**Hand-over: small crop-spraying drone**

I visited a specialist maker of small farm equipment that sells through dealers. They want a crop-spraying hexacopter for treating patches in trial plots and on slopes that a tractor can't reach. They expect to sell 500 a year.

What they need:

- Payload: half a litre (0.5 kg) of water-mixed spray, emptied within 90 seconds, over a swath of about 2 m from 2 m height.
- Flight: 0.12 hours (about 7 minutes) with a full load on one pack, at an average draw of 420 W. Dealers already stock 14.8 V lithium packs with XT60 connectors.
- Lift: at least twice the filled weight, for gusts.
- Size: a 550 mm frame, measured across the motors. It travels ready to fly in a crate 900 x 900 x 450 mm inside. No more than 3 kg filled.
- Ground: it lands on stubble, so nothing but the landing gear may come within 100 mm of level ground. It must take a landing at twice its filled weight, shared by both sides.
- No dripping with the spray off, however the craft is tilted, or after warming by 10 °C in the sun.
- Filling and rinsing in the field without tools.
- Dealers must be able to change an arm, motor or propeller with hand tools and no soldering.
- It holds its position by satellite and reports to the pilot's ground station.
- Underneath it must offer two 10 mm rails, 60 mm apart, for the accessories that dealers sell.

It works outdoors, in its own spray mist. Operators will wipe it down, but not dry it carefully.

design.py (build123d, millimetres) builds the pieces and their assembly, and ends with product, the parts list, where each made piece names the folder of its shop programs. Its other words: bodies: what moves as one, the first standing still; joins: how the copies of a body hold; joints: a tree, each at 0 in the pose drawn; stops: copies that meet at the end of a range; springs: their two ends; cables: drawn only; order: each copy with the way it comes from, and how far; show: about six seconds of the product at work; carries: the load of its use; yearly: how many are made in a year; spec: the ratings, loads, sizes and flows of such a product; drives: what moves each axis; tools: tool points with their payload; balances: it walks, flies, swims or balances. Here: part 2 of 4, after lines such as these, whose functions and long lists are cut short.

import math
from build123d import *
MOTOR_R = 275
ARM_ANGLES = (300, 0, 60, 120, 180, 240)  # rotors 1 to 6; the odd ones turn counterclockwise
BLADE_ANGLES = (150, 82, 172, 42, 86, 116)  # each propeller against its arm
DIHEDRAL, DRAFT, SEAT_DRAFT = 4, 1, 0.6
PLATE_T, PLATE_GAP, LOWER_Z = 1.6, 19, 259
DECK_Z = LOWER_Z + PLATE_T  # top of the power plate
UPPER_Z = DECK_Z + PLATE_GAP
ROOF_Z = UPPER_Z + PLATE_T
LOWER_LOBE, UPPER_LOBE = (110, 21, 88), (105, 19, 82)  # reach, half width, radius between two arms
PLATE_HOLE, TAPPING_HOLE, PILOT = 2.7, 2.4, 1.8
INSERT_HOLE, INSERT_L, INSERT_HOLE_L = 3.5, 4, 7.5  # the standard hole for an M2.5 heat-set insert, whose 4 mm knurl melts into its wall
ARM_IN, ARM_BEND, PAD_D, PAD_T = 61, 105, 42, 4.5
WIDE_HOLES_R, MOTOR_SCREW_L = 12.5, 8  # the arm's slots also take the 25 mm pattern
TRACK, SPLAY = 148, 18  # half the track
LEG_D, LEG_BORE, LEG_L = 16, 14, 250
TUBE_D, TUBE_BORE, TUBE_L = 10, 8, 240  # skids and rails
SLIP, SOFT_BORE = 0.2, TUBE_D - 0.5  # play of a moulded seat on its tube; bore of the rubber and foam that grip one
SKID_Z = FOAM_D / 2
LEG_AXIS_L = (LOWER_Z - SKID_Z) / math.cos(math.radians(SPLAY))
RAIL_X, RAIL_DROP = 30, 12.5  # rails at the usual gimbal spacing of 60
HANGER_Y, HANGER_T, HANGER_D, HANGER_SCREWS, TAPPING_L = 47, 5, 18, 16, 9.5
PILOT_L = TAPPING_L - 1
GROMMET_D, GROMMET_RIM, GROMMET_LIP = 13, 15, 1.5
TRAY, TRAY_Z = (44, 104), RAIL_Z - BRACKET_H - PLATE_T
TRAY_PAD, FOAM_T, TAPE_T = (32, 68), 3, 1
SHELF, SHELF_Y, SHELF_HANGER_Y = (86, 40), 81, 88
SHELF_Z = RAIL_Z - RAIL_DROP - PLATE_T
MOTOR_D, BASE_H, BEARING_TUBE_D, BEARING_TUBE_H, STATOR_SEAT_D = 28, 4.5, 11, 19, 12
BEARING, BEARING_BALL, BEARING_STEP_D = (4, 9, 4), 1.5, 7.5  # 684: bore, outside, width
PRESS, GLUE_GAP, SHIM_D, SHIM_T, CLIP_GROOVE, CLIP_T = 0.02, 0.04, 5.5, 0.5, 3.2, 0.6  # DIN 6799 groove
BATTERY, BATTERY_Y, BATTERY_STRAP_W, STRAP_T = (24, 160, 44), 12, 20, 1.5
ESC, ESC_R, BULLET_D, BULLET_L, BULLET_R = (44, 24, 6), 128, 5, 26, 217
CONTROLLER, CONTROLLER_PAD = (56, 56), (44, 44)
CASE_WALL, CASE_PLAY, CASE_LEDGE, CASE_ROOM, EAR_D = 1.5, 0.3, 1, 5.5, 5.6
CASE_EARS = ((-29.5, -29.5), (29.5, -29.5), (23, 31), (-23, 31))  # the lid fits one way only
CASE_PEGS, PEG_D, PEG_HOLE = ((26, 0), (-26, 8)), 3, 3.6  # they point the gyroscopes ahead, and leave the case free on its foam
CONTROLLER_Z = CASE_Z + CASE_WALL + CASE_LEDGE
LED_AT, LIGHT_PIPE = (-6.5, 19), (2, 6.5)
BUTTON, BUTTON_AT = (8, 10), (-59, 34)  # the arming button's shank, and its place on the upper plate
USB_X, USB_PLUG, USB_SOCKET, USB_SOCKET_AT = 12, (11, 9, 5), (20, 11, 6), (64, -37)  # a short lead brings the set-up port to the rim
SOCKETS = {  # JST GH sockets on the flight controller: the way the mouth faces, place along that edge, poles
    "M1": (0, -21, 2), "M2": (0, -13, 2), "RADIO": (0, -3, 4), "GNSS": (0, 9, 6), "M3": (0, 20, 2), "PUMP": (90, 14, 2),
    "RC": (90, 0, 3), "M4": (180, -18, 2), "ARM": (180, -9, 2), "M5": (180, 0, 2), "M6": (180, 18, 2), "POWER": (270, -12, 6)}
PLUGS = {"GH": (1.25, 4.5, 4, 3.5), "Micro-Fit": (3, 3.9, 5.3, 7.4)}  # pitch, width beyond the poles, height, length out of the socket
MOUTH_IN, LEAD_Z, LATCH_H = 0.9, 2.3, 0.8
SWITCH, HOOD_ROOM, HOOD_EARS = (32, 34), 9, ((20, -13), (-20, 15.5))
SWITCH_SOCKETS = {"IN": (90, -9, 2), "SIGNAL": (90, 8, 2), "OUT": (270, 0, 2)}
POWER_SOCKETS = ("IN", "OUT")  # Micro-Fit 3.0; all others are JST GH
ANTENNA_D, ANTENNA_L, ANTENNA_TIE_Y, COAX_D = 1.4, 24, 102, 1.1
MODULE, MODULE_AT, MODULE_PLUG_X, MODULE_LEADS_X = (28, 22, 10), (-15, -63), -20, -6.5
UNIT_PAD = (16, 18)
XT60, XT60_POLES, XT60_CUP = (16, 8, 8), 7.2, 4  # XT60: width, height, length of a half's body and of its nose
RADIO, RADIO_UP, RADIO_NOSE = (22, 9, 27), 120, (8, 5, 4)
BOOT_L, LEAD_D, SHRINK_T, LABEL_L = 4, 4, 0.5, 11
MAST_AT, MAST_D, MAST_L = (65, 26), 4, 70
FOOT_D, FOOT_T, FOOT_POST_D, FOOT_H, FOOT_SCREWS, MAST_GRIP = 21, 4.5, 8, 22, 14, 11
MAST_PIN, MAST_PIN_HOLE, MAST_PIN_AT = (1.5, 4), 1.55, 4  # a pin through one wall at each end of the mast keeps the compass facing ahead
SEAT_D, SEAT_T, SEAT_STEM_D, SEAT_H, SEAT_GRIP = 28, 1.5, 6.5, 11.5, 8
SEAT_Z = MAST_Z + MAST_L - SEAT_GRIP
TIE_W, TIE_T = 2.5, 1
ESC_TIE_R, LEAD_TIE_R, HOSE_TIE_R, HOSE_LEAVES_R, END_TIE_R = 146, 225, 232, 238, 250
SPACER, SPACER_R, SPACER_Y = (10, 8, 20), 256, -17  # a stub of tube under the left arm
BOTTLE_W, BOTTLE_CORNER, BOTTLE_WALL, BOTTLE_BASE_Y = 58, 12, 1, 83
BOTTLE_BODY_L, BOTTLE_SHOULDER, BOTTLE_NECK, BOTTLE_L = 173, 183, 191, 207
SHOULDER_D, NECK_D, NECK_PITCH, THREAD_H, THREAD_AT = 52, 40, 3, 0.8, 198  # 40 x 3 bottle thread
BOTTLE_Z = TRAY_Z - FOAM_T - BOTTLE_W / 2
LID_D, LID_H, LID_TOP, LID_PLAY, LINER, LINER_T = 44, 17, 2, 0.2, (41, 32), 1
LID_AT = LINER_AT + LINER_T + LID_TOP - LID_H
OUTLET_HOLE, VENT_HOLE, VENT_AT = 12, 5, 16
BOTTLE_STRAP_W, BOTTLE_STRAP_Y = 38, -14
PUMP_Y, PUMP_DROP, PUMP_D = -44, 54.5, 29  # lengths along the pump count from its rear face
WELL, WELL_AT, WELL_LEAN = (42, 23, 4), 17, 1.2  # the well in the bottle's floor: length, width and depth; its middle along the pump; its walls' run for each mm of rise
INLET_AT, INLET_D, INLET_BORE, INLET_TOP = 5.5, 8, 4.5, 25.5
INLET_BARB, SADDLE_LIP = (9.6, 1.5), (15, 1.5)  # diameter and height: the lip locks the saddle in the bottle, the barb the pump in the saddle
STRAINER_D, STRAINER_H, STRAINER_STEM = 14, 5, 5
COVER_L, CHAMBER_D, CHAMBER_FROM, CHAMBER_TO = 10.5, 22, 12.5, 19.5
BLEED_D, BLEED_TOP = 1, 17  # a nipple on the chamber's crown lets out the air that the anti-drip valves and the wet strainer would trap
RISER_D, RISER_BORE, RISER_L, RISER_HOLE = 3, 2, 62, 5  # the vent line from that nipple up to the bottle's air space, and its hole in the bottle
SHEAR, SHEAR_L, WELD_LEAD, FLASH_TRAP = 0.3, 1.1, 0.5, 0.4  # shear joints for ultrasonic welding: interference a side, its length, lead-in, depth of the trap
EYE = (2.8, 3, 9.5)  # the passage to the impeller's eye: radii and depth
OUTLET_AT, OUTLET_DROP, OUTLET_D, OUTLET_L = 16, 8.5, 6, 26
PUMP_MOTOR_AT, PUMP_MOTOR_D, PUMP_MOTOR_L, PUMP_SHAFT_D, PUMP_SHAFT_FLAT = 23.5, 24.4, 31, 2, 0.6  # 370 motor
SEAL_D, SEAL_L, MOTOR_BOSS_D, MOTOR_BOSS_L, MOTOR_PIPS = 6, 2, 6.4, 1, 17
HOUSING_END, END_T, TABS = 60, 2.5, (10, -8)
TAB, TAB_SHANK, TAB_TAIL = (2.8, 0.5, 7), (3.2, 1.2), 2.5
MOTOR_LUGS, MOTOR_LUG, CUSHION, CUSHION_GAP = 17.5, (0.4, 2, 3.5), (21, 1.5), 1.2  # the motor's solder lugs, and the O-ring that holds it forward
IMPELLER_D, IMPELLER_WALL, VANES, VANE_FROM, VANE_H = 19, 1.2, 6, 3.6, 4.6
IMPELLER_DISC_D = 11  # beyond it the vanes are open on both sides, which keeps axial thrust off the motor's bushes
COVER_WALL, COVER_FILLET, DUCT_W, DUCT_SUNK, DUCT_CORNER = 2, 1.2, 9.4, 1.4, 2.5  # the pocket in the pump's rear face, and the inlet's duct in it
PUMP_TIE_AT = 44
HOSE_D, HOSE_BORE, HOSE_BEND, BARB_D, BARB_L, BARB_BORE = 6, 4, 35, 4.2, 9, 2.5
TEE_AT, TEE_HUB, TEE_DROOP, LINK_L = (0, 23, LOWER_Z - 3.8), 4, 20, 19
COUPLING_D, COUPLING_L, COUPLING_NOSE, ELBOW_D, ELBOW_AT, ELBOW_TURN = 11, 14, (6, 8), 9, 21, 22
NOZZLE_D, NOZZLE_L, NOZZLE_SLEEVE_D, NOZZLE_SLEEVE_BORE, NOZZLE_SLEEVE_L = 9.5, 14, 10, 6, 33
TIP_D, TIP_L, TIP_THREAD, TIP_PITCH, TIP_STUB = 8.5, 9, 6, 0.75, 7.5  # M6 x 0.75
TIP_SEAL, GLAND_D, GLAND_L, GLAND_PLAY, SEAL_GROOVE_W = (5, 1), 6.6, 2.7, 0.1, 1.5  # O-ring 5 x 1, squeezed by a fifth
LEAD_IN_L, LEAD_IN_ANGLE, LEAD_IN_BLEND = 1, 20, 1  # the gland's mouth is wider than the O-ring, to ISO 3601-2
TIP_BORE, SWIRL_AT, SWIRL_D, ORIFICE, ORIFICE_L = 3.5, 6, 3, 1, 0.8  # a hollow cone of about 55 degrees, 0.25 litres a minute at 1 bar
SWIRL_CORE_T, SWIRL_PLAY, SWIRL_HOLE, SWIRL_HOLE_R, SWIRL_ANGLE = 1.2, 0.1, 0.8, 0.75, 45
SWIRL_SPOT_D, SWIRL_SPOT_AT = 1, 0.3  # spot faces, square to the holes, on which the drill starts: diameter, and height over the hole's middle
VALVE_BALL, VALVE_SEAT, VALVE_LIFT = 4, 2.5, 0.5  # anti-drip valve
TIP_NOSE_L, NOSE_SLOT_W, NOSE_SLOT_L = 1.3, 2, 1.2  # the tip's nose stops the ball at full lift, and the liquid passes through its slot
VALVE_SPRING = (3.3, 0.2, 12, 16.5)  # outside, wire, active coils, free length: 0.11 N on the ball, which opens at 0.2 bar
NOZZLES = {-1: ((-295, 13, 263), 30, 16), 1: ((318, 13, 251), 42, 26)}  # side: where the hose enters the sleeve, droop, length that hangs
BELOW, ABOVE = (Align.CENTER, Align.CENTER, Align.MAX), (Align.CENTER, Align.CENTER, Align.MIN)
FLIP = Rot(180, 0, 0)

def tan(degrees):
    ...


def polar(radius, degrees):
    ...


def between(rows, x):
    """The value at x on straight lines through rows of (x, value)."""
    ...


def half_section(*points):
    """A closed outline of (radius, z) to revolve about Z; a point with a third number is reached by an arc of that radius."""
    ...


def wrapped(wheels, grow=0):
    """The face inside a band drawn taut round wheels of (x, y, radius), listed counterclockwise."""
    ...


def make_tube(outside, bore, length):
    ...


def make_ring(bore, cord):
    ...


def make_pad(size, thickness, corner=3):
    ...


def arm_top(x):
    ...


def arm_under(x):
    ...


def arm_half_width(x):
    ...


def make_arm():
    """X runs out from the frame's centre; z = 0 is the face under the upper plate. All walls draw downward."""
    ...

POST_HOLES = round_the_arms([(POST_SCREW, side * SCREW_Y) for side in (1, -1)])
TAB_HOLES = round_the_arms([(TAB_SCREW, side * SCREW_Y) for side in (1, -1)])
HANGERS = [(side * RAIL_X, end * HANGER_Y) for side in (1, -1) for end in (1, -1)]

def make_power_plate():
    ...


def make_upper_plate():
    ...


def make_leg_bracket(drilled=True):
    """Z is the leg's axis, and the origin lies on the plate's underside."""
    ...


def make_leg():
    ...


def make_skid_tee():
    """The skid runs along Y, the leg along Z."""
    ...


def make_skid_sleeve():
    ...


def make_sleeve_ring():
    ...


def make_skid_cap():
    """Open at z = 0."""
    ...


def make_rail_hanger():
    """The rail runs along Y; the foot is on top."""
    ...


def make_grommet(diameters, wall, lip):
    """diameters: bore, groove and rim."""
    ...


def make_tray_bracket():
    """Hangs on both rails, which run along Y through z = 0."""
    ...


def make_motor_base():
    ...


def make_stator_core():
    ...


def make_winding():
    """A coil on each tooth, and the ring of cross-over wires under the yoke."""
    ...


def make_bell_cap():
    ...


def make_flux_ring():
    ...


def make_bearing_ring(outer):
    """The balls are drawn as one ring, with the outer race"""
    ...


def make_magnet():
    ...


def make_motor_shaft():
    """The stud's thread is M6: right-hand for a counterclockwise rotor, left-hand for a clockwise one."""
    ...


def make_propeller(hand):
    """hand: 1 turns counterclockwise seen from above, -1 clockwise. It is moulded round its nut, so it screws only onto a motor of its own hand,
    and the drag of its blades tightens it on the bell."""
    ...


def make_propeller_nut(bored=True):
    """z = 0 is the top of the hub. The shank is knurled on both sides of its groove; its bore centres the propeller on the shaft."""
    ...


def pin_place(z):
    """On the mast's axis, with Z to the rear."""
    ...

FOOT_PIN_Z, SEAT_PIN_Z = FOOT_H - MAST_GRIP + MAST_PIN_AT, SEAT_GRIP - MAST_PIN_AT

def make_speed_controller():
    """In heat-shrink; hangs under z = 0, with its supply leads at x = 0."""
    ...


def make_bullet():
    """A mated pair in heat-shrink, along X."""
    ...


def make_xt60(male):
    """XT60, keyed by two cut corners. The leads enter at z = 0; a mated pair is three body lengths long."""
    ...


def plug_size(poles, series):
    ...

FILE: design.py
def make_signal_plug(poles, series="GH"):
    """A keyed, latching plug. The socket's mouth is at x = 0, the board's top at z = 0, and the leads leave along +X."""
    length, width, height = plug_size(poles, series)
    with BuildPart() as plug:
        with Locations((0.1, 0, 0.7)):
            Box(length, width, height - 0.7, align=(Align.MIN, Align.CENTER, Align.MIN))
        with Locations((0.1, 0, LEAD_Z - 0.4)):
            Box(1.3, width - 2, 1.5, align=(Align.MAX, Align.CENTER, Align.CENTER))
        with Locations((0.1, 0, height)):
            Box(length - 1, 2.5, LATCH_H, align=(Align.MIN, Align.CENTER, Align.MIN))
        with Locations((length + 0.1, 0, LEAD_Z)):
            Box(length - 0.6, poles * PLUGS[series][0], 2.4, align=(Align.MAX, Align.CENTER, Align.CENTER), mode=Mode.SUBTRACT)
    return plug.part


def make_usb_plug():
    """An angled micro-B plug, placed like the other plugs; its lead leaves along +Y."""
    with BuildPart() as plug:
        with Locations((0, 0, 1.3)):
            Box(2.2, 6.8, 1.8, align=(Align.MIN, Align.CENTER, Align.CENTER))
        with Locations((2.2, 0, 1.3)):
            body = Box(USB_PLUG[1], USB_PLUG[0], USB_PLUG[2], align=(Align.MIN, Align.CENTER, Align.CENTER))
        fillet(body.edges().filter_by(Axis.X), 1.5)
    return plug.part


def make_usb_socket():
    """The mouth faces +X, under a dust cap with a tab to pull."""
    with BuildPart() as socket:
        Box(*USB_SOCKET, align=ABOVE)
        fillet(socket.edges().filter_by(Axis.X), 1.5)
        with Locations((USB_SOCKET[0] / 2, 0, USB_SOCKET[2] / 2)):
            Box(1.5, USB_SOCKET[1] - 2, USB_SOCKET[2] - 2, align=(Align.MIN, Align.CENTER, Align.CENTER))
            Box(5, 4, 1, align=(Align.MIN, Align.CENTER, Align.CENTER))
    return socket.part


def make_antenna():
    return make_pin(ANTENNA_D, ANTENNA_L)


def make_unit(size, corner):
    with BuildPart() as unit:
        Box(*size, align=ABOVE)
        fillet(unit.edges().filter_by(Axis.Z), corner)
        fillet(unit.edges().group_by(Axis.Z)[-1], 0.8)
    return unit.part


def make_radio():
    """Z is the way its face looks; the lead leaves its nose along +Y."""
    with BuildPart() as radio:
        add(make_unit((RADIO[0], RADIO[2], RADIO[1]), 2))
        with Locations((0, RADIO[2] / 2, RADIO[1] / 2)):
            Box(RADIO_NOSE[0], RADIO_NOSE[2], RADIO_NOSE[1], align=(Align.CENTER, Align.MIN, Align.CENTER))
    return radio.part


def make_flight_controller():
    return make_pad(CONTROLLER, PLATE_T)


def make_pump_switch():
    return make_pad(SWITCH, PLATE_T, 2)


def board_outline(size, corner, grow, ears=()):
    """A board's outline, grown all round, with an ear for each screw."""
    with BuildSketch() as outline:
        RectangleRounded(size[0] + 2 * grow, size[1] + 2 * grow, corner + grow)
        if ears:
            with Locations(*ears):
                Circle(EAR_D / 2)
    return outline.sketch


def socket_place(sockets, size, name):
    """The mouth of a socket, on the board's top; X points out of it."""
    way, along, _ = sockets[name]
    return Rot(0, 0, way) * Pos(size[way % 180 // 90] / 2 - MOUTH_IN, along)


USB_MOUTH = Pos(USB_X, -CONTROLLER[1] / 2) * Rot(0, 0, -90)


def make_cover(size, corner, sockets, ears, foot, room):
    """A closed roof over a board whose top is z = 0. The wall goes down to foot, with a notch for each plug."""
    with BuildPart() as cover:
        extrude(Pos(0, 0, foot) * board_outline(size, corner, CASE_PLAY + CASE_WALL, ears), amount=room + CASE_WALL - foot)
        extrude(Pos(0, 0, foot) * board_outline(size, corner, CASE_PLAY), amount=room - foot, mode=Mode.SUBTRACT)
        for name, (_, _, poles) in sockets.items():
            length, width, height = plug_size(poles, "Micro-Fit" if name in POWER_SOCKETS else "GH")
            with Locations(socket_place(sockets, size, name)):
                Box(length + 2, width + 2 * CASE_PLAY, height + LATCH_H + CASE_PLAY, align=(Align.MIN, Align.CENTER, Align.MIN), mode=Mode.SUBTRACT)
        with Locations([(x, y, foot) for x, y in ears]):
            Cylinder(PILOT / 2, min(room + 0.5 - foot, PILOT_L), align=ABOVE, mode=Mode.SUBTRACT)
    return cover.part


def make_controller_case():
    """The board lies on a ledge, flush with the rim; the screws come from below."""
    height = CASE_WALL + CASE_LEDGE + PLATE_T
    with BuildPart() as case:
        extrude(board_outline(CONTROLLER, 3, CASE_PLAY + CASE_WALL, CASE_EARS), amount=height)
        extrude(Pos(0, 0, height) * board_outline(CONTROLLER, 3, CASE_PLAY), amount=-PLATE_T, mode=Mode.SUBTRACT)
        extrude(Pos(0, 0, CASE_WALL) * board_outline(CONTROLLER, 3, -CASE_LEDGE), amount=CASE_LEDGE, mode=Mode.SUBTRACT)
        with Locations(*CASE_EARS):
            Cylinder(TAPPING_HOLE / 2, height, align=ABOVE, mode=Mode.SUBTRACT)
        with Locations(*CASE_PEGS):
            Cylinder(PEG_D / 2, FOAM_T + PLATE_T, align=BELOW)
        chamfer(case.edges().group_by(Axis.Z)[0], 0.4)
    return case.part


def make_controller_lid():
    """z = 0 is the board's top, which a post holds down in each corner."""
    with BuildPart() as lid:
        add(make_cover(CONTROLLER, 3, SOCKETS, CASE_EARS, 0, CASE_ROOM))
        with GridLocations(CONTROLLER[0] - 1.5, CONTROLLER[1] - 1.5, 2, 2):
            Cylinder(1.6, CASE_ROOM, align=ABOVE)
        with Locations(LED_AT):
            Cylinder(LIGHT_PIPE[0] / 2 + 0.1, CASE_ROOM + CASE_WALL, align=ABOVE, mode=Mode.SUBTRACT)
        with Locations(USB_MOUTH * Pos(-1, 0)):
            Box(CASE_PLAY + CASE_WALL + 1, 8.6, 3.4, align=(Align.MIN, Align.CENTER, Align.MIN), mode=Mode.SUBTRACT)
    return lid.part


def make_light_pipe():
    """z = 0 is the lid's top."""
    d, length = LIGHT_PIPE
    with BuildPart() as pipe:
        revolve(half_section((0, 1 - length), (d / 2, 1 - length), (d / 2, 0), (d / 2 + 0.5, 0), (d / 2 + 0.5, 0.4), (d / 2, 1), (0, 1)), Axis.Z)
    return pipe.part


def make_arming_button():
    """A sealed push button; z = 0 is the plate's top."""
    d, length = BUTTON
    with BuildPart() as button:
        Cylinder(d / 2, length, align=BELOW)
        Cylinder(d / 2 + 1.5, 2, align=ABOVE)
        Cylinder(d / 2 - 1.5, 3.5, align=ABOVE)
    return button.part


def make_switch_hood():
    """Stands on the shelf; z = 0 is the board's top."""
    return make_cover(SWITCH, 2, SWITCH_SOCKETS, HOOD_EARS, -PLATE_T - FOAM_T, HOOD_ROOM)


def make_tie(wheels, head, width=TIE_W):
    """A cable tie drawn round wheels; head: its place and the way it faces."""
    with BuildPart() as tie:
        with BuildSketch():
            add(wrapped(wheels, TIE_T))
            add(wrapped(wheels), mode=Mode.SUBTRACT)
        extrude(amount=width / 2, both=True)
        with Locations(Location(head[:2], head[2]) * Pos(TIE_T / 2, 0)):
            Box(4, 4.5, width + 2, align=(Align.MIN, Align.CENTER, Align.CENTER))
        with Locations(Location(head[:2], head[2]) * Pos(TIE_T + 0.2, 0)):  # the pawl's pocket
            Box(4, 2.3, width, align=(Align.MIN, Align.CENTER, Align.CENTER), mode=Mode.SUBTRACT)
    return tie.part


# ================================================================ bottle and pump
def thread_turns(root, crest, start):
    """Two turns of the neck's thread, from its root radius to its crest, beginning on +Y at the height start."""
    sunk = math.copysign(0.3, root - crest)
    with BuildPart() as turn:
        with BuildLine():
            Helix(NECK_PITCH, NECK_PITCH, root, center=(0, 0, start))
        sweep(half_section((root + sunk, start - 1), (crest + 0.03, start - 0.4), (crest - 0.03, start + 0.4), (root + sunk, start + 1)), is_frenet=True)
    return [Pos(0, 0, k * NECK_PITCH) * Rot(0, 0, 90) * turn.part for k in range(2)]


def bottle_well(wall):
    """Lets the strainer's windows begin level with the bottle's floor. Its walls lean 50 degrees, since the mould parts at the bottle's corners."""
    length, width, depth = WELL
    floor = Plane((0, 0, BOTTLE_BASE_Y - PUMP_Y + WELL_AT), x_dir=(0, 0, 1), z_dir=-BOTTLE_UP).offset(BOTTLE_W / 2 + depth - wall)
    with BuildPart() as well:
        for rise in (0, depth + 2):
            grow = WELL_LEAN * rise - 0.4 * wall
            with BuildSketch(floor.offset(-rise)):
                RectangleRounded(length + 2 * grow, width + 2 * grow, 5 + grow)
        loft()
    return well.part


def bottle_body(wall=0):
    """Z runs from the base to the mouth. The corners lie on X and Y, where the mould parts."""
    side, neck = BOTTLE_W - 2 * wall, NECK_D / 2 - THREAD_H - 0.7 * wall
    with BuildPart() as body:
        with BuildSketch(Plane.XY.offset(wall)):
            RectangleRounded(side, side, BOTTLE_CORNER - wall, rotation=45)
        extrude(amount=BOTTLE_BODY_L + 7 - 2 * wall)
        fillet(body.edges().group_by(Axis.Z)[0] + body.edges().group_by(Axis.Z)[-1], 7 - wall)
        r = SHOULDER_D / 2 - wall
        revolve(half_section((0, BOTTLE_BODY_L + 1), (r + 2.5, BOTTLE_BODY_L + 1), (r + 2, BOTTLE_BODY_L + 6 - wall / 2),
                             (r - 0.5, BOTTLE_SHOULDER - wall / 2), (r - 2, BOTTLE_SHOULDER + 1.5 - wall / 2),
                             (r - 2.5, BOTTLE_NECK - 2 - wall / 2), (neck, BOTTLE_NECK - wall / 2), (neck, BOTTLE_L), (0, BOTTLE_L)), Axis.Z)
        add(bottle_well(wall))
        if not wall:
            add(thread_turns(neck, NECK_D / 2, THREAD_AT))
    return body.part


BOTTLE_UP = Vector(1, 1, 0).normalized()
BOTTLE_HOLES = ((BOTTLE_BASE_Y - PUMP_Y + INLET_AT, -BOTTLE_UP, OUTLET_HOLE), (BOTTLE_BASE_Y - PUMP_Y + OUTLET_AT, -BOTTLE_UP, RISER_HOLE),
                (VENT_AT, BOTTLE_UP, VENT_HOLE))  # height, side, diameter


def make_bottle():
    with BuildPart() as bottle:
        add(bottle_body())
        add(bottle_body(BOTTLE_WALL), mode=Mode.SUBTRACT)
        for at, way, d in BOTTLE_HOLES:
            with BuildSketch(Plane((0, 0, at), z_dir=way)):
                Circle(d / 2)
            extrude(amount=BOTTLE_W, mode=Mode.SUBTRACT)
    return bottle.part


def make_bottle_cap():
    """Open at z = 0."""
    r, neck = LID_D / 2, NECK_D / 2 + LID_PLAY
    with BuildPart() as cap:
        revolve(half_section((neck + 0.18, 0), (r + 0.3, 0), (r, LID_H - 1), (r - 1.5, LID_H + 0.5, -1.5), (r - 4, LID_H + 0.5), (r - 4.5, LID_H), (0, LID_H),
                             (0, LID_H - LID_TOP), (neck, LID_H - LID_TOP)), Axis.Z)
        add(thread_turns(neck + 0.1, neck - THREAD_H, THREAD_AT - 1.2 - LID_AT))
    return cap.part


def make_cap_liner():
    return make_tube(*LINER, LINER_T)


def make_vent():
    """A duckbill that lets air in; z = 0 is the bottle's outer skin."""
    r = VENT_HOLE / 2 + 0.1
    with BuildPart() as vent:
        revolve(half_section((0.8, 1.5), (r + 1, 1.5), (r + 2, 0), (r, 0), (r, -BOTTLE_WALL), (r + 0.7, -BOTTLE_WALL), (1, -6), (0, -6), (0, -5.4), (0.8, -3)), Axis.Z)
    return vent.part


def make_bottle_strap():
    """Round the bottle and over the tray; on the left it also holds the pump's leads."""
    c, top = BOTTLE_W / 2 - BOTTLE_CORNER, TRAY_Z + PLATE_T - BOTTLE_Z
    wheels = [(-c, -c, BOTTLE_CORNER), (c, -c, BOTTLE_CORNER), (c, c, BOTTLE_CORNER), (TRAY[0] / 2, top, 0), (-TRAY[0] / 2, top, 0),
              (-BOTTLE_W / 2 - 1, 20, 1.2), (-BOTTLE_W / 2 - 1, -11, 1.2)]
    with BuildPart() as strap:
        with BuildSketch(Plane.XZ):
            add(wrapped(wheels, STRAP_T))
            add(wrapped(wheels), mode=Mode.SUBTRACT)
            with Locations((0, top + STRAP_T)):  # the hook-and-loop lap
                Rectangle(TRAY[0] - 2, 2 * STRAP_T, align=(Align.CENTER, Align.MIN))
        extrude(amount=BOTTLE_STRAP_W / 2, both=True)
    return strap.part


def barrel_radius(z):
    """The pump's outside, which draws away from the plane of its outlet."""
    return PUMP_D / 2 - abs(z - OUTLET_AT) * tan(SEAT_DRAFT)


def barb_outline(start):
    """(radius, length) of a hose barb for a 4 mm bore."""
    r = BARB_D / 2
    return [(r - 0.1, start), (r - 0.1, start + BARB_L - 4), (r + 0.2, start + BARB_L - 3.7), (r - 0.3, start + BARB_L)]


PUMP_OUTLET = Plane((0, -OUTLET_DROP, OUTLET_AT), x_dir=(0, 1, 0), z_dir=(-1, 0, 0))
PUMP_INLET = Plane((0, 0, INLET_AT), x_dir=(1, 0, 0), z_dir=(0, 1, 0))
PUMP_BLEED = Plane((0, 0, OUTLET_AT), x_dir=(1, 0, 0), z_dir=(0, 1, 0))


CHAMBER_MOUTH = CHAMBER_D / 2 + 0.1
BARREL_MOUTH = PUMP_MOTOR_D / 2 + 0.1 + (HOUSING_END - PUMP_MOTOR_AT) * tan(SEAT_DRAFT)
END_RING_AT = HOUSING_END - WELD_LEAD - SHEAR_L


def weld_seats(welded):
    """The housing's two mouths as (radius, z). As moulded, each has a lead-in and then a step that stands SHEAR in the way of the cover's or the end cap's ring,
    and the chamber's has a trap for the flash. The rings melt their way down until their flanges seat."""
    cover, cap = CHAMBER_MOUTH + SHEAR, BARREL_MOUTH + SHEAR
    if welded:
        flash = [(BARREL_MOUTH, END_RING_AT - 0.7), (PUMP_MOTOR_D / 2 + 0.1, END_RING_AT - 0.7), (PUMP_MOTOR_D / 2 + 0.1, END_RING_AT)]
        return [(cover, COVER_L), (cover, CHAMBER_FROM), (CHAMBER_MOUTH, CHAMBER_FROM)], [*flash, (cap, END_RING_AT), (cap, HOUSING_END)]
    trap, step = COVER_L + FLASH_TRAP, CHAMBER_FROM - SHEAR_L
    return ([(cover + 0.7, COVER_L), (cover + 0.7, trap), (cover + 0.05, trap), (cover + 0.05, step), (CHAMBER_MOUTH, step + SHEAR)],
            [(BARREL_MOUTH, HOUSING_END - WELD_LEAD - SHEAR), (cap + 0.05, HOUSING_END - WELD_LEAD), (cap + 0.05, HOUSING_END)])


def make_pump_housing(welded=True):
    """Z runs from the pump's rear face to its terminals; Y is up."""
    cover_seat, cap_seat = weld_seats(welded)
    can, boss, chamber, pocket = PUMP_MOTOR_D / 2 + 0.1, MOTOR_BOSS_D / 2 + 0.05, CHAMBER_D / 2, PUMP_MOTOR_AT - SEAL_L - MOTOR_BOSS_L
    with BuildPart() as outlet:
        revolve(half_section((0, 0), (OUTLET_D / 2, 0), (OUTLET_D / 2, OUTLET_L - 0.3), *barb_outline(OUTLET_L), (0, OUTLET_L + BARB_L)), Axis.Z)
    with BuildPart() as nipple:
        Cylinder(RISER_D / 2, BLEED_TOP, align=ABOVE)
        chamfer(nipple.edges().sort_by(Axis.Z)[-1], 0.3)
    with BuildPart() as housing:
        revolve(half_section((0, COVER_L), *[(barrel_radius(z), z) for z in (COVER_L, OUTLET_AT, HOUSING_END)], (0, HOUSING_END)), Axis.Z)
        with Locations(PUMP_OUTLET):
            add(outlet.part)
            Cylinder(BARB_BORE / 2, OUTLET_L + BARB_L, align=ABOVE, mode=Mode.SUBTRACT)
        with Locations(PUMP_BLEED):
            add(nipple.part)
            Cylinder(BLEED_D / 2, BLEED_TOP, align=ABOVE, mode=Mode.SUBTRACT)
        revolve(half_section((0, COVER_L), *cover_seat, (chamber, CHAMBER_TO), (1.3, CHAMBER_TO), (1.3, pocket), (SEAL_D / 2, pocket),
                             (SEAL_D / 2, pocket + SEAL_L), (boss, pocket + SEAL_L), (boss, PUMP_MOTOR_AT), (can, PUMP_MOTOR_AT),
                             *cap_seat, (0, HOUSING_END)), Axis.Z, mode=Mode.SUBTRACT)
        with Locations((0, 0, PUMP_MOTOR_AT)), GridLocations(MOTOR_PIPS, 1, 2, 1):  # pips in the motor's two M3 holes keep it from turning
            Cylinder(1.1, 1.5, align=ABOVE)
    return housing.part


def make_pump_cover():
    """Its rear face is cored out round the inlet's duct, with all inside corners rounded."""
    r, floor, ring, barb = barrel_radius(COVER_L), COVER_L - COVER_WALL, CHAMBER_MOUTH + SHEAR, INLET_TOP - INLET_BARB[1]
    with BuildPart() as duct:
        with BuildSketch(Plane.XY.offset(COVER_L)):
            SlotCenterPoint((0, r / 2), (0, 0), DUCT_W)
        extrude(amount=DUCT_SUNK - COVER_L, taper=DRAFT)
        fillet(duct.edges().group_by(Axis.Z)[0], DUCT_CORNER)
    with BuildPart() as pocket:
        Cone(r - COVER_WALL, r - COVER_WALL - 0.2, floor, rotation=(0, 0, -90), align=ABOVE)
        add(duct.part, mode=Mode.SUBTRACT)
        on_floor = pocket.edges().group_by(Axis.Z)[-1]
        along_duct = pocket.faces().sort_by(SortBy.AREA)[-1].edges().filter_by_position(Axis.Y, r / 2, r).filter_by_position(Axis.Z, 1, floor - 1)
        fillet(on_floor + along_duct, COVER_FILLET)
    with BuildPart() as cover:
        revolve(half_section((0, 0), (r - 0.1, 0), (r + 0.05, INLET_AT), (r - 0.05, COVER_L), (ring, COVER_L), (ring, CHAMBER_FROM), (0, CHAMBER_FROM)), Axis.Z)
        add(pocket.part, mode=Mode.SUBTRACT)
        with Locations(PUMP_INLET):
            Cylinder(INLET_D / 2, barb, align=ABOVE)
        with Locations(PUMP_INLET.offset(barb)):
            Cone(INLET_BARB[0] / 2, INLET_D / 2 - 0.5, INLET_BARB[1], align=ABOVE)
        with Locations(PUMP_INLET):
            Cylinder(INLET_BORE / 2, INLET_TOP, align=ABOVE, mode=Mode.SUBTRACT)
        with Locations((0, 0, CHAMBER_FROM)):
            Cone(*EYE, align=BELOW, mode=Mode.SUBTRACT)
    return cover.part


def pump_shaft_outline(d):
    with BuildSketch() as outline:
        Circle(d / 2)
        with Locations((0, PUMP_SHAFT_FLAT + (d - PUMP_SHAFT_D) / 2)):
            Rectangle(d, d, align=(Align.CENTER, Align.MIN), mode=Mode.SUBTRACT)
    return outline.sketch


def make_impeller():
    """An open paddle wheel: its vanes, with round noses and roots, stand out from a small disc, whose back is z = 0."""
    r, disc_r, height = IMPELLER_D / 2, IMPELLER_DISC_D / 2, IMPELLER_WALL + VANE_H
    with BuildPart() as vanes:
        with BuildSketch():
            with PolarLocations((VANE_FROM + r + IMPELLER_WALL) / 2, VANES):
                SlotOverall(r + IMPELLER_WALL - VANE_FROM, IMPELLER_WALL)
        extrude(amount=-height, taper=DRAFT)
        Cone(r - height * tan(DRAFT), r, height, align=BELOW, mode=Mode.INTERSECT)
    with BuildPart() as impeller:
        Cylinder(r + 2 * IMPELLER_WALL, IMPELLER_WALL, align=BELOW)
        Cone(2.1, 2.3, 4, align=BELOW)
        add(vanes.part)
        disc = impeller.faces().filter_by(Plane.XY).group_by(Axis.Z)[-2][0]
        fillet(disc.inner_wires().edges(), IMPELLER_WALL / 2)
        Cone(disc_r - height * tan(DRAFT), disc_r, height, rotation=(0, 0, 180 / VANES), align=BELOW, mode=Mode.INTERSECT)
        add(vanes.part)
        extrude(pump_shaft_outline(PUMP_SHAFT_D - 0.06), amount=-4, mode=Mode.SUBTRACT)
    return impeller.part


IMPELLER_AT = CHAMBER_TO - 0.6
PUMP_MOTOR_END = PUMP_MOTOR_AT + PUMP_MOTOR_L


def make_pump_motor():
    """The can with its magnets, bushes and two solder lugs."""
    r, shaft, front, rear = PUMP_MOTOR_D / 2, PUMP_SHAFT_D / 2 + 0.02, PUMP_MOTOR_AT, PUMP_MOTOR_END
    with BuildPart() as can:
        revolve(half_section((shaft, front - MOTOR_BOSS_L), (MOTOR_BOSS_D / 2, front - MOTOR_BOSS_L), (MOTOR_BOSS_D / 2, front), (r - 0.6, front), (r, front + 0.6),
                             (r, rear), (shaft, rear), (shaft, rear - 3), (r - 1, rear - 3), (r - 1, rear - 8), (8.3, rear - 8), (8.3, front + 5),
                             (r - 1, front + 5), (r - 1, front + 2.5), (shaft, front + 2.5)), Axis.Z)
        with Locations((0, 0, front)), GridLocations(MOTOR_PIPS, 1, 2, 1):
            Cylinder(1.25, 2, align=ABOVE, mode=Mode.SUBTRACT)
        with Locations((0, 0, rear)), GridLocations(MOTOR_LUGS, 1, 2, 1):
            Box(*MOTOR_LUG, align=ABOVE)
    return can.part


def make_pump_armature():
    shaft, front, rear = PUMP_SHAFT_D / 2, PUMP_MOTOR_AT, PUMP_MOTOR_END
    with BuildPart() as armature:
        revolve(half_section((0, IMPELLER_AT), (shaft, IMPELLER_AT), (shaft, front + 2.6), (2.2, front + 2.6), (2.2, front + 4), (6.5, front + 4), (6.5, front + 6),
                             (7.9, front + 6), (7.9, rear - 9), (6.5, rear - 9), (6.5, rear - 7), (2.2, rear - 7), (2.2, rear - 3.1), (shaft, rear - 3.1),
                             (shaft, rear - 0.3), (0, rear - 0.3)), Axis.Z)
        with BuildSketch(Plane.XY.offset(IMPELLER_AT)):
            add(pump_shaft_outline(PUMP_SHAFT_D))  # with a flat, and knurled to bite into the impeller
        extrude(amount=-4)
    return armature.part


def make_pump_end_cap():
    """Closes the barrel, holds the motor forward through an O-ring, and carries the two tabs. The flash of its weld runs into the gap round its spigot."""
    face, spigot, ring, end = HOUSING_END + END_T, PUMP_MOTOR_D / 2, BARREL_MOUTH + SHEAR, PUMP_MOTOR_END + CUSHION_GAP
    with BuildPart() as cap:
        with BuildSketch(Plane.XY.offset(HOUSING_END)):
            Circle(barrel_radius(HOUSING_END))
            with Locations((0, -6)):
                RectangleRounded(26, 20, 1.5)
            with Locations((0, 11)):
                RectangleRounded(16, 11, 1.5)
        extrude(amount=END_T)
        revolve(half_section((spigot - 1.5, end), (spigot, end), (spigot + 0.1, END_RING_AT), (ring, END_RING_AT), (ring, HOUSING_END), (spigot - 1.6, HOUSING_END)), Axis.Z)
        for y, width, height, depth in ((TABS[1] - 1.5, 24, 11, 7), (11.5, 14, 8, 5)):  # terminal shroud, lead clip
            with BuildSketch(Plane.XY.offset(face)):
                with Locations((0, y)):
                    RectangleRounded(width, height, 1.2)
            extrude(amount=depth, taper=DRAFT)
            with BuildSketch(Plane.XY.offset(face + depth)):
                with Locations((0, y)):
                    Rectangle(width - 2.8, height - 2.8)
            extrude(amount=-depth, taper=DRAFT, mode=Mode.SUBTRACT)
        with BuildSketch(Plane.XY.offset(face)):
            with Locations((0, 1.5)):
                Rectangle(23, 1.6)
                Circle(3)
                Circle(1.5, mode=Mode.SUBTRACT)
        extrude(amount=3)
        with Locations((0, TABS[1], face)), GridLocations(TABS[0], 1, 2, 1):
            Box(*TAB_SHANK, END_T, align=BELOW, mode=Mode.SUBTRACT)
    return cap.part


def make_tab():
    """A 2.8 mm tab with a solder tail; its embossed, barbed shank is pressed into the end cap, whose outer face is z = 0."""
    with BuildPart() as tab:
        Box(*TAB, align=ABOVE)
        Box(TAB_SHANK[0] + 0.06, TAB_SHANK[1], END_T, align=BELOW)
        Box(TAB[0] - 0.8, TAB[1], END_T + TAB_TAIL, align=BELOW)
    return tab.part


def make_receptacle():
    """An insulated 2.8 mm flag receptacle, pushed onto its tab along -Z; its barrel bends down."""
    with BuildPart() as receptacle:
        with BuildSketch():
            RectangleRounded(6, 3.6, 1)
        extrude(amount=9)
        with Locations(Pos(0, 0, 8) * Rot(40, 0, 0)):
            Cylinder(2.2, 11, align=ABOVE)
        Box(2.8, 0.44, 7, align=ABOVE, mode=Mode.SUBTRACT)
    return receptacle.part

def make_pump_saddle():
    """Seals the pump's inlet and its vent line in the bottle's wall and beds the pump under it; in the pump's coordinates."""
    top = PUMP_DROP - WELL[2] - BOTTLE_W / 2
    with BuildPart() as saddle:
        for y, width in ((10, 19), (top, 25)):
            with BuildSketch(Plane.XZ.offset(-y)):
                with Locations((0, 17)):
                    RectangleRounded(width, width + 19, 7)
        loft()
        with BuildSketch(Plane.XZ.offset(-top)):
            with Locations((0, INLET_AT)):
                Circle(OUTLET_HOLE / 2 + 0.1)
            with Locations((0, OUTLET_AT)):
                Circle(RISER_HOLE / 2 + 0.1)
        extrude(amount=-BOTTLE_WALL)
        with Locations(PUMP_INLET.offset(top + BOTTLE_WALL)):
            Cone(SADDLE_LIP[0] / 2, OUTLET_HOLE / 2 - 0.3, SADDLE_LIP[1], align=ABOVE)
        with Locations(PUMP_BLEED.offset(top + BOTTLE_WALL)):
            Cone(RISER_HOLE / 2 + 0.1, RISER_HOLE / 2 - 0.3, SADDLE_LIP[1], align=ABOVE)
        revolve(half_section((0, -8), *[(barrel_radius(z), z) for z in (-8, OUTLET_AT, HOUSING_END)], (0, HOUSING_END)), Axis.Z, mode=Mode.SUBTRACT)
        with Locations(PUMP_INLET):
            Cylinder(INLET_D / 2 - 0.25, INLET_TOP, align=ABOVE, mode=Mode.SUBTRACT)
        with Locations(PUMP_BLEED):  # grips the nipple and the riser, end to end
            Cylinder(RISER_D / 2 - 0.15, INLET_TOP, align=ABOVE, mode=Mode.SUBTRACT)
    return saddle.part


def make_strainer():
    """A rubber basket whose stem is pushed into the pump's inlet, through the bottle's mouth. The 80 mesh gauze in its windows is left out"""
    r, stem, bore = STRAINER_D / 2, INLET_BORE / 2 + 0.15, INLET_BORE / 2 - 0.7
    with BuildPart() as strainer:
        revolve(half_section((bore, -STRAINER_STEM), (stem - 0.3, -STRAINER_STEM), (stem, 0.5 - STRAINER_STEM), (stem, 0), (r, 0), (r, STRAINER_H), (0, STRAINER_H),
                             (0, STRAINER_H - 0.6), (r - 0.8, STRAINER_H - 0.6), (r - 0.8, 0.6), (bore, 0.6)), Axis.Z)
        with Locations((0, 0, STRAINER_H / 2)), PolarLocations(r, 6):
            Box(4, 5, STRAINER_H - 1.6, mode=Mode.SUBTRACT)
    return strainer.part


def make_shaft_seal():
    r, lip = SEAL_D / 2, PUMP_SHAFT_D / 2 - 0.12
    with BuildPart() as seal:
        revolve(half_section((r + 0.1, 0), (r + 0.1, SEAL_L), (lip + 0.5, SEAL_L), (lip, 0.8), (lip, 0.2),
                             (lip + 0.4, 0.2), (lip + 1, 1.2), (r - 0.8, 1.2), (r - 0.8, 0)), Axis.Z)
    return seal.part


# ================================================================ hoses and nozzles
def make_hose_tee():
    """The run lies along X, the branch toward -Y."""
    with BuildPart() as leg:
        revolve(half_section((0, 0), (HOSE_D / 2 - 0.2, 0), (HOSE_D / 2 - 0.2, TEE_HUB), *barb_outline(TEE_HUB), (0, TEE_HUB + BARB_L)), Axis.Z)
    ways = [Rot(0, 90, 0), Rot(0, -90, 0), Rot(90, 0, 0)]
    with BuildPart() as tee:
        Box(HOSE_D, HOSE_D, HOSE_D)
        with Locations(ways):
            add(leg.part)
        Cylinder(BARB_BORE / 2, 2 * (TEE_HUB + BARB_L), rotation=(0, 90, 0), mode=Mode.SUBTRACT)
        Cylinder(BARB_BORE / 2 - 0.05, TEE_HUB + BARB_L, rotation=(90, 0, 0), align=ABOVE, mode=Mode.SUBTRACT)
    return tee.part


def make_coupling_socket():
    """The craft's half of the tank's coupling, with its thumb latch. Each half has a valve that shuts as they part; these are left out"""
    r, nose, floor = COUPLING_D / 2, COUPLING_NOSE[0] / 2, COUPLING_L - COUPLING_NOSE[1]
    with BuildPart() as socket:
        revolve(half_section((BARB_BORE / 2, -BARB_L), *[(a, -b) for a, b in barb_outline(0)[::-1]], (r - 2, 0), (r, 2), (r, COUPLING_L), (nose, COUPLING_L), (nose, floor),
                             (BARB_BORE / 2, floor)), Axis.Z)
        with Locations((0, -r, COUPLING_L - 4)):
            Box(7, 3, 6)
    return socket.part


ELBOW = Pos(0, 0, ELBOW_AT) * Rot(0, 0, ELBOW_TURN) * Rot(0, -90, 0)


def make_coupling_plug():
    """The tank's half, an elbow; in the socket's coordinates."""
    r, nose, floor, end = ELBOW_D / 2, COUPLING_NOSE[0] / 2, COUPLING_L - COUPLING_NOSE[1], ELBOW_AT + HOSE_D / 2 + 1
    with BuildPart() as barb:
        revolve(half_section((0, 0), (HOSE_D / 2, 0), (HOSE_D / 2, r + 1), *barb_outline(r + 1), (0, r + 1 + BARB_L)), Axis.Z)
    with BuildPart() as plug:
        revolve(half_section((0, floor), (nose, floor), (nose, COUPLING_L), (r, COUPLING_L), (r, end - 1), (r - 1, end), (0, end)), Axis.Z)
        with Locations(ELBOW):
            add(barb.part)
            Cylinder(BARB_BORE / 2, r + 1 + BARB_L, align=ABOVE, mode=Mode.SUBTRACT)
        Cylinder(BARB_BORE / 2 + 0.3, ELBOW_AT + 2, align=ABOVE, mode=Mode.SUBTRACT)
    return plug.part


def make_hose(way):
    """A 6 x 4 hose along a line."""
    with BuildPart() as hose:
        with BuildSketch(Plane(way @ 0, z_dir=way % 0)):
            Circle(HOSE_D / 2)
            Circle(HOSE_BORE / 2, mode=Mode.SUBTRACT)
        sweep(path=way)
    return hose.part


def nozzle_place(side):
    """Z points along the jet; the origin is the shoulder on which hose and sleeve end."""
    entry, droop, _ = NOZZLES[side]
    return Pos(entry) * Rot(0, side * (90 + droop), 0) * Pos(0, 0, NOZZLE_SLEEVE_L)


def hose_on_arm(r):
    """Across and up, on the arm, of the hose's centre: straight from beside the speed controller to beside the bullets."""
    return ESC[1] / 2 + HOSE_D / 2, between([(ESC_TIE_R, arm_under(ESC_TIE_R) - ESC[2] + 1), (HOSE_LEAVES_R, arm_under(HOSE_LEAVES_R) - 1.4)], r)


def hose_knee(side):
    """Where the hose turns down into its nozzle's line."""
    return (nozzle_place(side) * Pos(0, 0, -NOZZLE_SLEEVE_L - NOZZLES[side][2])).position


def hose_past_arm(side, r):
    """Across and up, on the arm, of the falling hose's centre where it bears on a tie at r."""
    knee = hose_knee(side)
    return [between([(HOSE_LEAVES_R, tied), (abs(knee.X), free)], r + TIE_W / 2) for tied, free in zip(hose_on_arm(HOSE_LEAVES_R), (knee.Y, knee.Z - UPPER_Z))]


def make_spray_hose(side):
    x, y, z = TEE_AT
    on_arm = [(side * r, hose_on_arm(r)[0], UPPER_Z + hose_on_arm(r)[1]) for r in (ESC_TIE_R - 7, HOSE_LEAVES_R)]
    with BuildLine() as way:
        FilletPolyline((x + side * TEE_HUB, y, z), (side * (LOWER_LOBE[0] + 3), y, z), *on_arm, hose_knee(side), nozzle_place(side).position, radius=HOSE_BEND)
    return make_hose(way.wire())


PUMP = Pos(0, PUMP_Y, BOTTLE_Z - PUMP_DROP) * Rot(90, 0, 0)
PUMP_BARB = PUMP * PUMP_OUTLET.offset(OUTLET_L).location
TEE = Pos(TEE_AT) * Rot(TEE_DROOP, 0, 0)
BRANCH = TEE * Rot(90, 0, 0) * Pos(0, 0, TEE_HUB)
COUPLING = BRANCH * Pos(0, 0, LINK_L)
ELBOW_BARB = COUPLING * ELBOW * Pos(0, 0, ELBOW_D / 2 + 1)


def make_feed_hose():
    first, last = ((barb * Pos(0, 0, BARB_L + 0.5)).position for barb in (PUMP_BARB, ELBOW_BARB))
    with BuildLine() as way:
        Line(PUMP_BARB.position, first)
        Spline(first, (-50, -52, 132), (-54.5, -37, 157), (-53, -24, 183), (-46, -19, 208), (-33, -17, 225), last,
               tangents=(Plane(PUMP_BARB).z_dir, -Plane(ELBOW_BARB).z_dir), tangent_scalars=(1.2, 1))
        Line(last, ELBOW_BARB.position)
    return make_hose(way.wire())


def gland_outline():
    """(radius, z) of the O-ring's bore from the body's mouth inward: a lead-in, blended into the bore."""
    r, knee, blend = GLAND_D / 2, NOZZLE_L - LEAD_IN_L, LEAD_IN_BLEND * tan(LEAD_IN_ANGLE / 2)
    along, out = polar(blend, LEAD_IN_ANGLE)
    return [(r + LEAD_IN_L * tan(LEAD_IN_ANGLE), NOZZLE_L), (r + out, knee + along), (r, knee - blend, -LEAD_IN_BLEND), (r, NOZZLE_L - GLAND_L)]


def nozzle_section():
    """The edge at which the bore opens into the chamber is the valve's seat."""
    r, bore, core = NOZZLE_D / 2, VALVE_SEAT / 2, (TIP_THREAD - TIP_PITCH) / 2
    tapped, drilled = NOZZLE_L - TIP_STUB - 1.5, NOZZLE_L - TIP_STUB - 3.5
    return ((bore, -BARB_L), *[(a, -b) for a, b in barb_outline(0)[::-1]], (r - 0.5, 0), (r, 0.5), (r, NOZZLE_L - 0.5), (r - 0.5, NOZZLE_L),
            *gland_outline(), (TIP_THREAD / 2, NOZZLE_L - GLAND_L), (TIP_THREAD / 2, tapped), (core, tapped), (core, drilled),
            (bore, drilled - (core - bore) * tan(31)))


def make_nozzle_body():
    with BuildPart() as body:
        revolve(half_section(*nozzle_section()), Axis.Z)
    return body.part


TIP_END = -TIP_STUB - TIP_NOSE_L


def tip_section():
    """A collar under the head keeps the O-ring in the straight part of the gland, past the lead-in."""
    r, stub, neck, bore = TIP_D / 2, TIP_THREAD / 2, TIP_SEAL[0] / 2, TIP_BORE / 2
    collar, collar_end, nose = (GLAND_D - GLAND_PLAY) / 2, SEAL_GROOVE_W - GLAND_L, stub - 0.5
    return ((bore, TIP_END), (nose, TIP_END), (nose, -TIP_STUB), (stub, -TIP_STUB + 0.5), (stub, -GLAND_L), (neck, -GLAND_L), (neck, collar_end),
            (collar, collar_end), (collar, 0), (r, 0), (r, 2), (r - 0.4, 2), (r - 0.4, 3), (r, 3), (r, 5), (r - 0.5, 5.5),
            (r - 0.5, TIP_L - 0.5), (r - 1, TIP_L), (ORIFICE / 2, TIP_L), (ORIFICE / 2, TIP_L - ORIFICE_L),
            (SWIRL_D / 2, TIP_L - ORIFICE_L - (SWIRL_D - ORIFICE) / 2 * tan(31)), (SWIRL_D / 2, SWIRL_AT), (bore, SWIRL_AT))


def make_nozzle_tip():
    """Screwed in by hand, by the knurl on either side of its groove."""
    with BuildPart() as tip:
        revolve(half_section(*tip_section()), Axis.Z)
        with Locations((0, 0, TIP_END)):
            Box(TIP_THREAD, NOSE_SLOT_W, NOSE_SLOT_L, align=ABOVE, mode=Mode.SUBTRACT)
    return tip.part


SWIRL_HOLES = [Rot(0, 0, turn) * Pos(SWIRL_HOLE_R, 0, -SWIRL_CORE_T / 2) * Rot(SWIRL_ANGLE, 0, 0) for turn in (0, 180)]
SWIRL_SPOTS = [hole * Pos(0, 0, SWIRL_SPOT_AT) for hole in SWIRL_HOLES]


def make_swirl_core():
    """Two slanted holes spin the liquid in the chamber before the orifice; z = 0 is the face that the valve's spring and the flow press on the tip's step.
    It lies loose, either way up, and drops out for cleaning."""
    with BuildPart() as core:
        Cylinder((TIP_BORE - SWIRL_PLAY) / 2, SWIRL_CORE_T, align=BELOW)
        with Locations(SWIRL_SPOTS):
            Cylinder(SWIRL_SPOT_D / 2, TIP_BORE, align=ABOVE, mode=Mode.SUBTRACT)
        with Locations(SWIRL_HOLES):
            Cylinder(SWIRL_HOLE / 2, TIP_BORE, mode=Mode.SUBTRACT)
    return core.part


BALL_Z = nozzle_section()[-1][1] + math.sqrt(VALVE_BALL ** 2 - VALVE_SEAT ** 2) / 2
SPRING_Z = BALL_Z + math.sqrt(VALVE_BALL ** 2 - (VALVE_SPRING[0] - 2 * VALVE_SPRING[1]) ** 2) / 2
SPRING_L = NOZZLE_L + SWIRL_AT - SWIRL_CORE_T - SPRING_Z


def make_valve_ball():
    with BuildPart() as ball:
        Sphere(VALVE_BALL / 2)
    return ball.part


def make_valve_spring():
    return make_tube(VALVE_SPRING[0], VALVE_SPRING[0] - 2 * VALVE_SPRING[1], SPRING_L)


def make_nozzle_sleeve():
    return make_tube(NOZZLE_SLEEVE_D, NOZZLE_SLEEVE_BORE, NOZZLE_SLEEVE_L)


# ================================================================ standard parts
def make_screw(d, length, head_d, head_h, key, domed=False):
    with BuildPart() as screw:
        crown = ((head_d / 2, 0.3), (key * 0.6, head_h, -head_d / 2)) if domed else ((head_d / 2, head_h - 0.2), (head_d / 2 - 0.2, head_h))
        revolve(half_section((0, -length), (d / 2 - 0.3, -length), (d / 2, 0.3 - length), (d / 2, 0), (head_d / 2, 0), *crown, (0, head_h)), Axis.Z)
        with BuildSketch(Plane.XY.offset(head_h)):
            RegularPolygon(key / 2, 6, major_radius=False)
        extrude(amount=-head_h * 0.55, mode=Mode.SUBTRACT)
    return screw.part


def make_flanged_screw():
    """ISO 7380-2, M3."""
    with BuildPart() as screw:
        add(make_screw(3, MOTOR_SCREW_L, 5.2, 1.65, 2, True))
        Cylinder(6.9 / 2, 0.7, align=ABOVE)
    return screw.part


def make_tapping_screw():
    with BuildPart() as screw:
        revolve(half_section((0, -TAPPING_L), (0.2, -TAPPING_L), (1.1, 1.8 - TAPPING_L), (1.1, 0), (2.1, 0), (2.1, 1), (1.4, 1.8), (0, 1.8)), Axis.Z)
        with Locations((0, 0, 1.8)), PolarLocations(0, 2, angular_range=180):
            Box(2.2, 0.5, 1, align=BELOW, mode=Mode.SUBTRACT)
    return screw.part


def make_lock_nut():
    with BuildPart() as nut:
        with BuildSketch():
            RegularPolygon(2.75, 6, major_radius=False)
        extrude(amount=2.4)
        Cylinder(2.5, 4, align=ABOVE)
        Cylinder(1.5, 4, align=ABOVE, mode=Mode.SUBTRACT)
    return nut.part


def make_insert():
    """The body, without the knurl that lies in the plastic"""
    with BuildPart() as insert:
        Cylinder(INSERT_HOLE / 2, INSERT_L, align=BELOW)
        Cylinder(1.25, INSERT_L, align=BELOW, mode=Mode.SUBTRACT)
    return insert.part


def make_e_clip():
    with BuildPart() as clip:
        with BuildSketch():
            Circle(3.5)
            Circle(CLIP_GROOVE / 2, mode=Mode.SUBTRACT)
            Polygon((0, -1.35), (4, -1.6), (4, 1.6), (0, 1.35), align=None, mode=Mode.SUBTRACT)
        extrude(amount=CLIP_T)
    return clip.part


def make_pin(d, length):
    with BuildPart() as pin:
        Cylinder(d / 2, length, align=ABOVE)
        chamfer(pin.edges().filter_by(GeomType.CIRCLE), d / 10)
    return pin.part


# ================================================================ ties on the arms
def tie_place(r):
    """A tie's plane, square to the arm's top: X across the arm, Y up."""
    return Pos(r, 0, arm_top(r)) * Rot(0, -DIHEDRAL, 0) * Plane.YZ.location


def make_arm_tie(r, under, hose=None, side=1, room=0, head_on_top=False):
    """Round the arm at radius r and what hangs under it: wheels from left to right, and on that side the hose."""
    x = r - TIE_W / 2
    edge = arm_half_width(x) - (arm_top(MOTOR_R + PAD_D / 2) - arm_top(r)) * tan(DRAFT)
    low = arm_under(x) - arm_top(x)
    left = [(-edge, 0, 0), (-edge + 0.1, low, 0)]
    right = [(hose[0], hose[1] - arm_top(r), HOSE_D / 2 + room)] if hose else [(edge - 0.1, low, 0)]
    wheels = left + [(y, low + z, radius) for y, z, radius in under] + right + [(edge, 0, 0)]
    head = (side * (3 - edge), 0, 90) if head_on_top else (side * under[0][0], low + under[0][1] - under[0][2], -90)
    return make_tie([(side * y, z, radius) for y, z, radius in wheels][::side], head)


UNDER_ESC = [(side * (ESC[1] / 2 - 2), 2 - ESC[2] - 0.05, 2) for side in (-1, 1)]
UNDER_LEADS = [(-3, -5.5, 0.9)]
THROUGH_SPACER = [(SPACER_Y, -1, 0.3)]
UNDER_BULLETS = [(side * (BULLET_D + 0.1), -BULLET_D / 2, BULLET_D / 2) for side in (-1, 1)]


def under_arm(r):
    """A place on the arm's underside, with X along it."""
    return Pos(r, 0, arm_under(r)) * Rot(0, -math.degrees(math.atan(arm_under(r + 1) - arm_under(r))), 0)


# ================================================================ places
ARMS = [Rot(0, 0, angle) * Pos(0, 0, UPPER_Z) for angle in ARM_ANGLES]
MOTOR_ON_ARM = Pos(MOTOR_R, 0, arm_top(MOTOR_R)) * Rot(0, -DIHEDRAL, 0)
MOTORS = [arm * MOTOR_ON_ARM for arm in ARMS]
ROTORS = [motor * Rot(0, 0, angle) for motor, angle in zip(MOTORS, BLADE_ANGLES)]
BEARING_ZS = (0, BEARING_TUBE_H - BEARING[2])
HOSE_ARMS, PLAIN_ARMS = {1: 1, -1: 4}, (0, 2, 3, 5)  # arms with a hose, by side; the others
ESCS = 6 * [under_arm(ESC_R)]
BULLETS = 6 * [[under_arm(BULLET_R) * Pos(0, k * (BULLET_D + 0.1), -BULLET_D / 2) for k in (1, 0, -1)]]
TEES = [Pos(side * TRACK, 0, SKID_Z) * Rot(0, -side * SPLAY, 0) for side in (1, -1)]
LEG_TOPS = [tee * Pos(0, 0, LEG_AXIS_L) for tee in TEES]
SKID_ENDS = [tee * Rot(end * 90, 0, 0) for tee in TEES for end in (1, -1)]
ALONG_Y = Rot(90, 0, 0)
GROMMETS = HANGERS + [(side * RAIL_X, SHELF_HANGER_Y) for side in (1, -1)]
BOTTLE = Pos(0, BOTTLE_BASE_Y, BOTTLE_Z) * ALONG_Y * Rot(0, 0, 45)
MODULE_PLUG = Pos(MODULE_PLUG_X, MODULE_AT[1] - MODULE[1] / 2, DECK_Z + FOAM_T + MODULE[2] / 2) * ALONG_Y
PLATE_PLUG = MODULE_PLUG * Pos(0, 0, 3 * XT60[2]) * FLIP
BATTERY_PLUG = Plane((67, -108, 293), x_dir=(-0.35, -0.3, 1), z_dir=(0.6, -1, -0.09)).location
BALANCE_PLUG = Plane((17, -73, 290), x_dir=(0.5, 0, -0.87), z_dir=(0.87, 0, 0.5)).location
INLET_PLUG = Plane((-19, -138, 211), x_dir=(-0.1, -1, 0.9), z_dir=(0.3, -0.93, -1)).location
SWITCH_PLACE = Pos(0, SHELF_Y, SHELF_Z + PLATE_T + FOAM_T)
RADIO_PLACE = TEES[0] * Pos(0, -LEG_D / 2, RADIO_UP)
RECEPTACLES = [PUMP * Pos(side * TABS[0] / 2, TABS[1], HOUSING_END + END_T + 0.5) for side in (-1, 1)]
NOZZLE_PLACES = [nozzle_place(side) for side in (1, -1)]
TAB_PLACES = [PUMP * Pos(side * TABS[0] / 2, TABS[1], HOUSING_END + END_T) for side in (-1, 1)]
HOSE_CLAMPS = [barb * Pos(0, 0, 2.5) for barb in (PUMP_BARB, ELBOW_BARB, *[TEE * Rot(0, way, 0) * Pos(0, 0, TEE_HUB) for way in (90, -90)], BRANCH, COUPLING * FLIP)]
CONTROLLER_TOP, SWITCH_TOP = Pos(0, 0, CONTROLLER_Z + PLATE_T), SWITCH_PLACE * Pos(0, 0, PLATE_T)
MAST_PINS = [Pos(*MAST_AT, 0) * pin_place(z) * Pos(0, 0, d / 2 - MAST_PIN[1]) for z, d in ((ROOF_Z + FOOT_PIN_Z, FOOT_POST_D), (SEAT_Z + SEAT_PIN_Z, SEAT_STEM_D))]
ANTENNAS = [Plane((-43, 108, 251), z_dir=(0.15, 0, -1)).location, Plane((-39, 116, 238), z_dir=(-1, -0.1, -0.35)).location]  # nearly square to each other
LEAD_LABEL = Pos(-20.5, -121, 243)
LEAD_TIE = Plane((16, -114, 127), x_dir=(1, 0, 0), z_dir=(0, -1, -0.5)).location


def mouth(name):
    """The mouth of a socket on the flight controller or the pump switch; X points out of it."""
    return SWITCH_TOP * socket_place(SWITCH_SOCKETS, SWITCH, name) if name in SWITCH_SOCKETS else CONTROLLER_TOP * socket_place(SOCKETS, CONTROLLER, name)


if __name__ == "__main__":
    arm, insert, frame_screw, tapping_screw = make_arm(), make_insert(), make_screw(2.5, 6, 4.5, 2.5, 2), make_tapping_screw()
    motor_screw, leg_bolt, pinch_screw = make_flanged_screw(), *(make_screw(3, length, 5.7, 1.65, 2, True) for length in (30, 14))
    lock_nut, leg_bracket, leg, skid_tee, tube = make_lock_nut(), make_leg_bracket(), make_leg(), make_skid_tee(), make_tube(TUBE_D, TUBE_BORE, TUBE_L)
    sleeve, sleeve_ring, skid_cap = make_skid_sleeve(), make_sleeve_ring(), make_skid_cap()
    hanger, grommet, tray_bracket = make_rail_hanger(), make_grommet((SOFT_BORE, GROMMET_D, GROMMET_RIM), HANGER_T, GROMMET_LIP), make_tray_bracket()
    base, core, winding, bell, flux_ring, magnet = make_motor_base(), make_stator_core(), make_winding(), make_bell_cap(), make_flux_ring(), make_magnet()
    outer_ring, inner_ring = make_bearing_ring(True), make_bearing_ring(False)
    shaft, shim, e_clip, nut = make_motor_shaft(), make_tube(SHIM_D, BEARING[0] + 0.05, SHIM_T), make_e_clip(), make_propeller_nut()
    propeller_ccw, propeller_cw = make_propeller(1), make_propeller(-1)
    esc, bullet, male_plug, female_plug, receptacle = make_speed_controller(), make_bullet(), make_xt60(True), make_xt60(False), make_receptacle()
    esc_tie, lead_tie, unit_pad = make_arm_tie(ESC_TIE_R, UNDER_ESC), make_arm_tie(LEAD_TIE_R, UNDER_BULLETS), make_pad(UNIT_PAD, FOAM_T)
    nozzle_body, nozzle_tip, swirl_core, nozzle_sleeve, o_ring = make_nozzle_body(), make_nozzle_tip(), make_swirl_core(), make_nozzle_sleeve(), make_ring(*TIP_SEAL)
    valve_ball, valve_spring, tab, mast_pin, antenna = make_valve_ball(), make_valve_spring(), make_tab(), make_pin(*MAST_PIN), make_antenna()
    lead_sleeve = make_tube(LEAD_D + 2 * SHRINK_T + 0.1, LEAD_D + 0.1, BOOT_L)
    throttle_plug, sensor_plug, pump_plug = make_signal_plug(2), make_signal_plug(6), make_signal_plug(2, "Micro-Fit")
    hose_clamp = make_tube(HOSE_D + 1.2, HOSE_D - 0.2, 3)  # closed, and without its ear
    pump_r = barrel_radius(PUMP_TIE_AT - TIE_W / 2)
    pump_tie = make_tie([(0, 0, pump_r), (pump_r + 0.8, 0, 1.6)], (*polar(pump_r, 60), 60))
    radio_tie = make_tie([(0, 0, LEG_D / 2), *[(i * RADIO[0] / 2, -LEG_D / 2 - y, 0) for i, y in ((-1, 0), (-1, RADIO[1]), (1, RADIO[1]), (1, 0))]],
                         (*polar(LEG_D / 2, 135), 135))
    antenna_tie = make_tie([(0, 0, TUBE_D / 2), (0, (TUBE_D + COAX_D) / 2, COAX_D + 0.2)], (TUBE_D / 2, 0, 0))
    assembly = Compound(children=[
        Pos(0, 0, LOWER_Z) * make_power_plate(),  # Power plate-1
        Pos(0, 0, UPPER_Z) * make_upper_plate(),  # Upper plate-1
        *[place * arm for place in ARMS],  # Arm
        *[Pos(x, y, UPPER_Z) * insert for x, y in TAB_HOLES + POST_HOLES],  # Insert
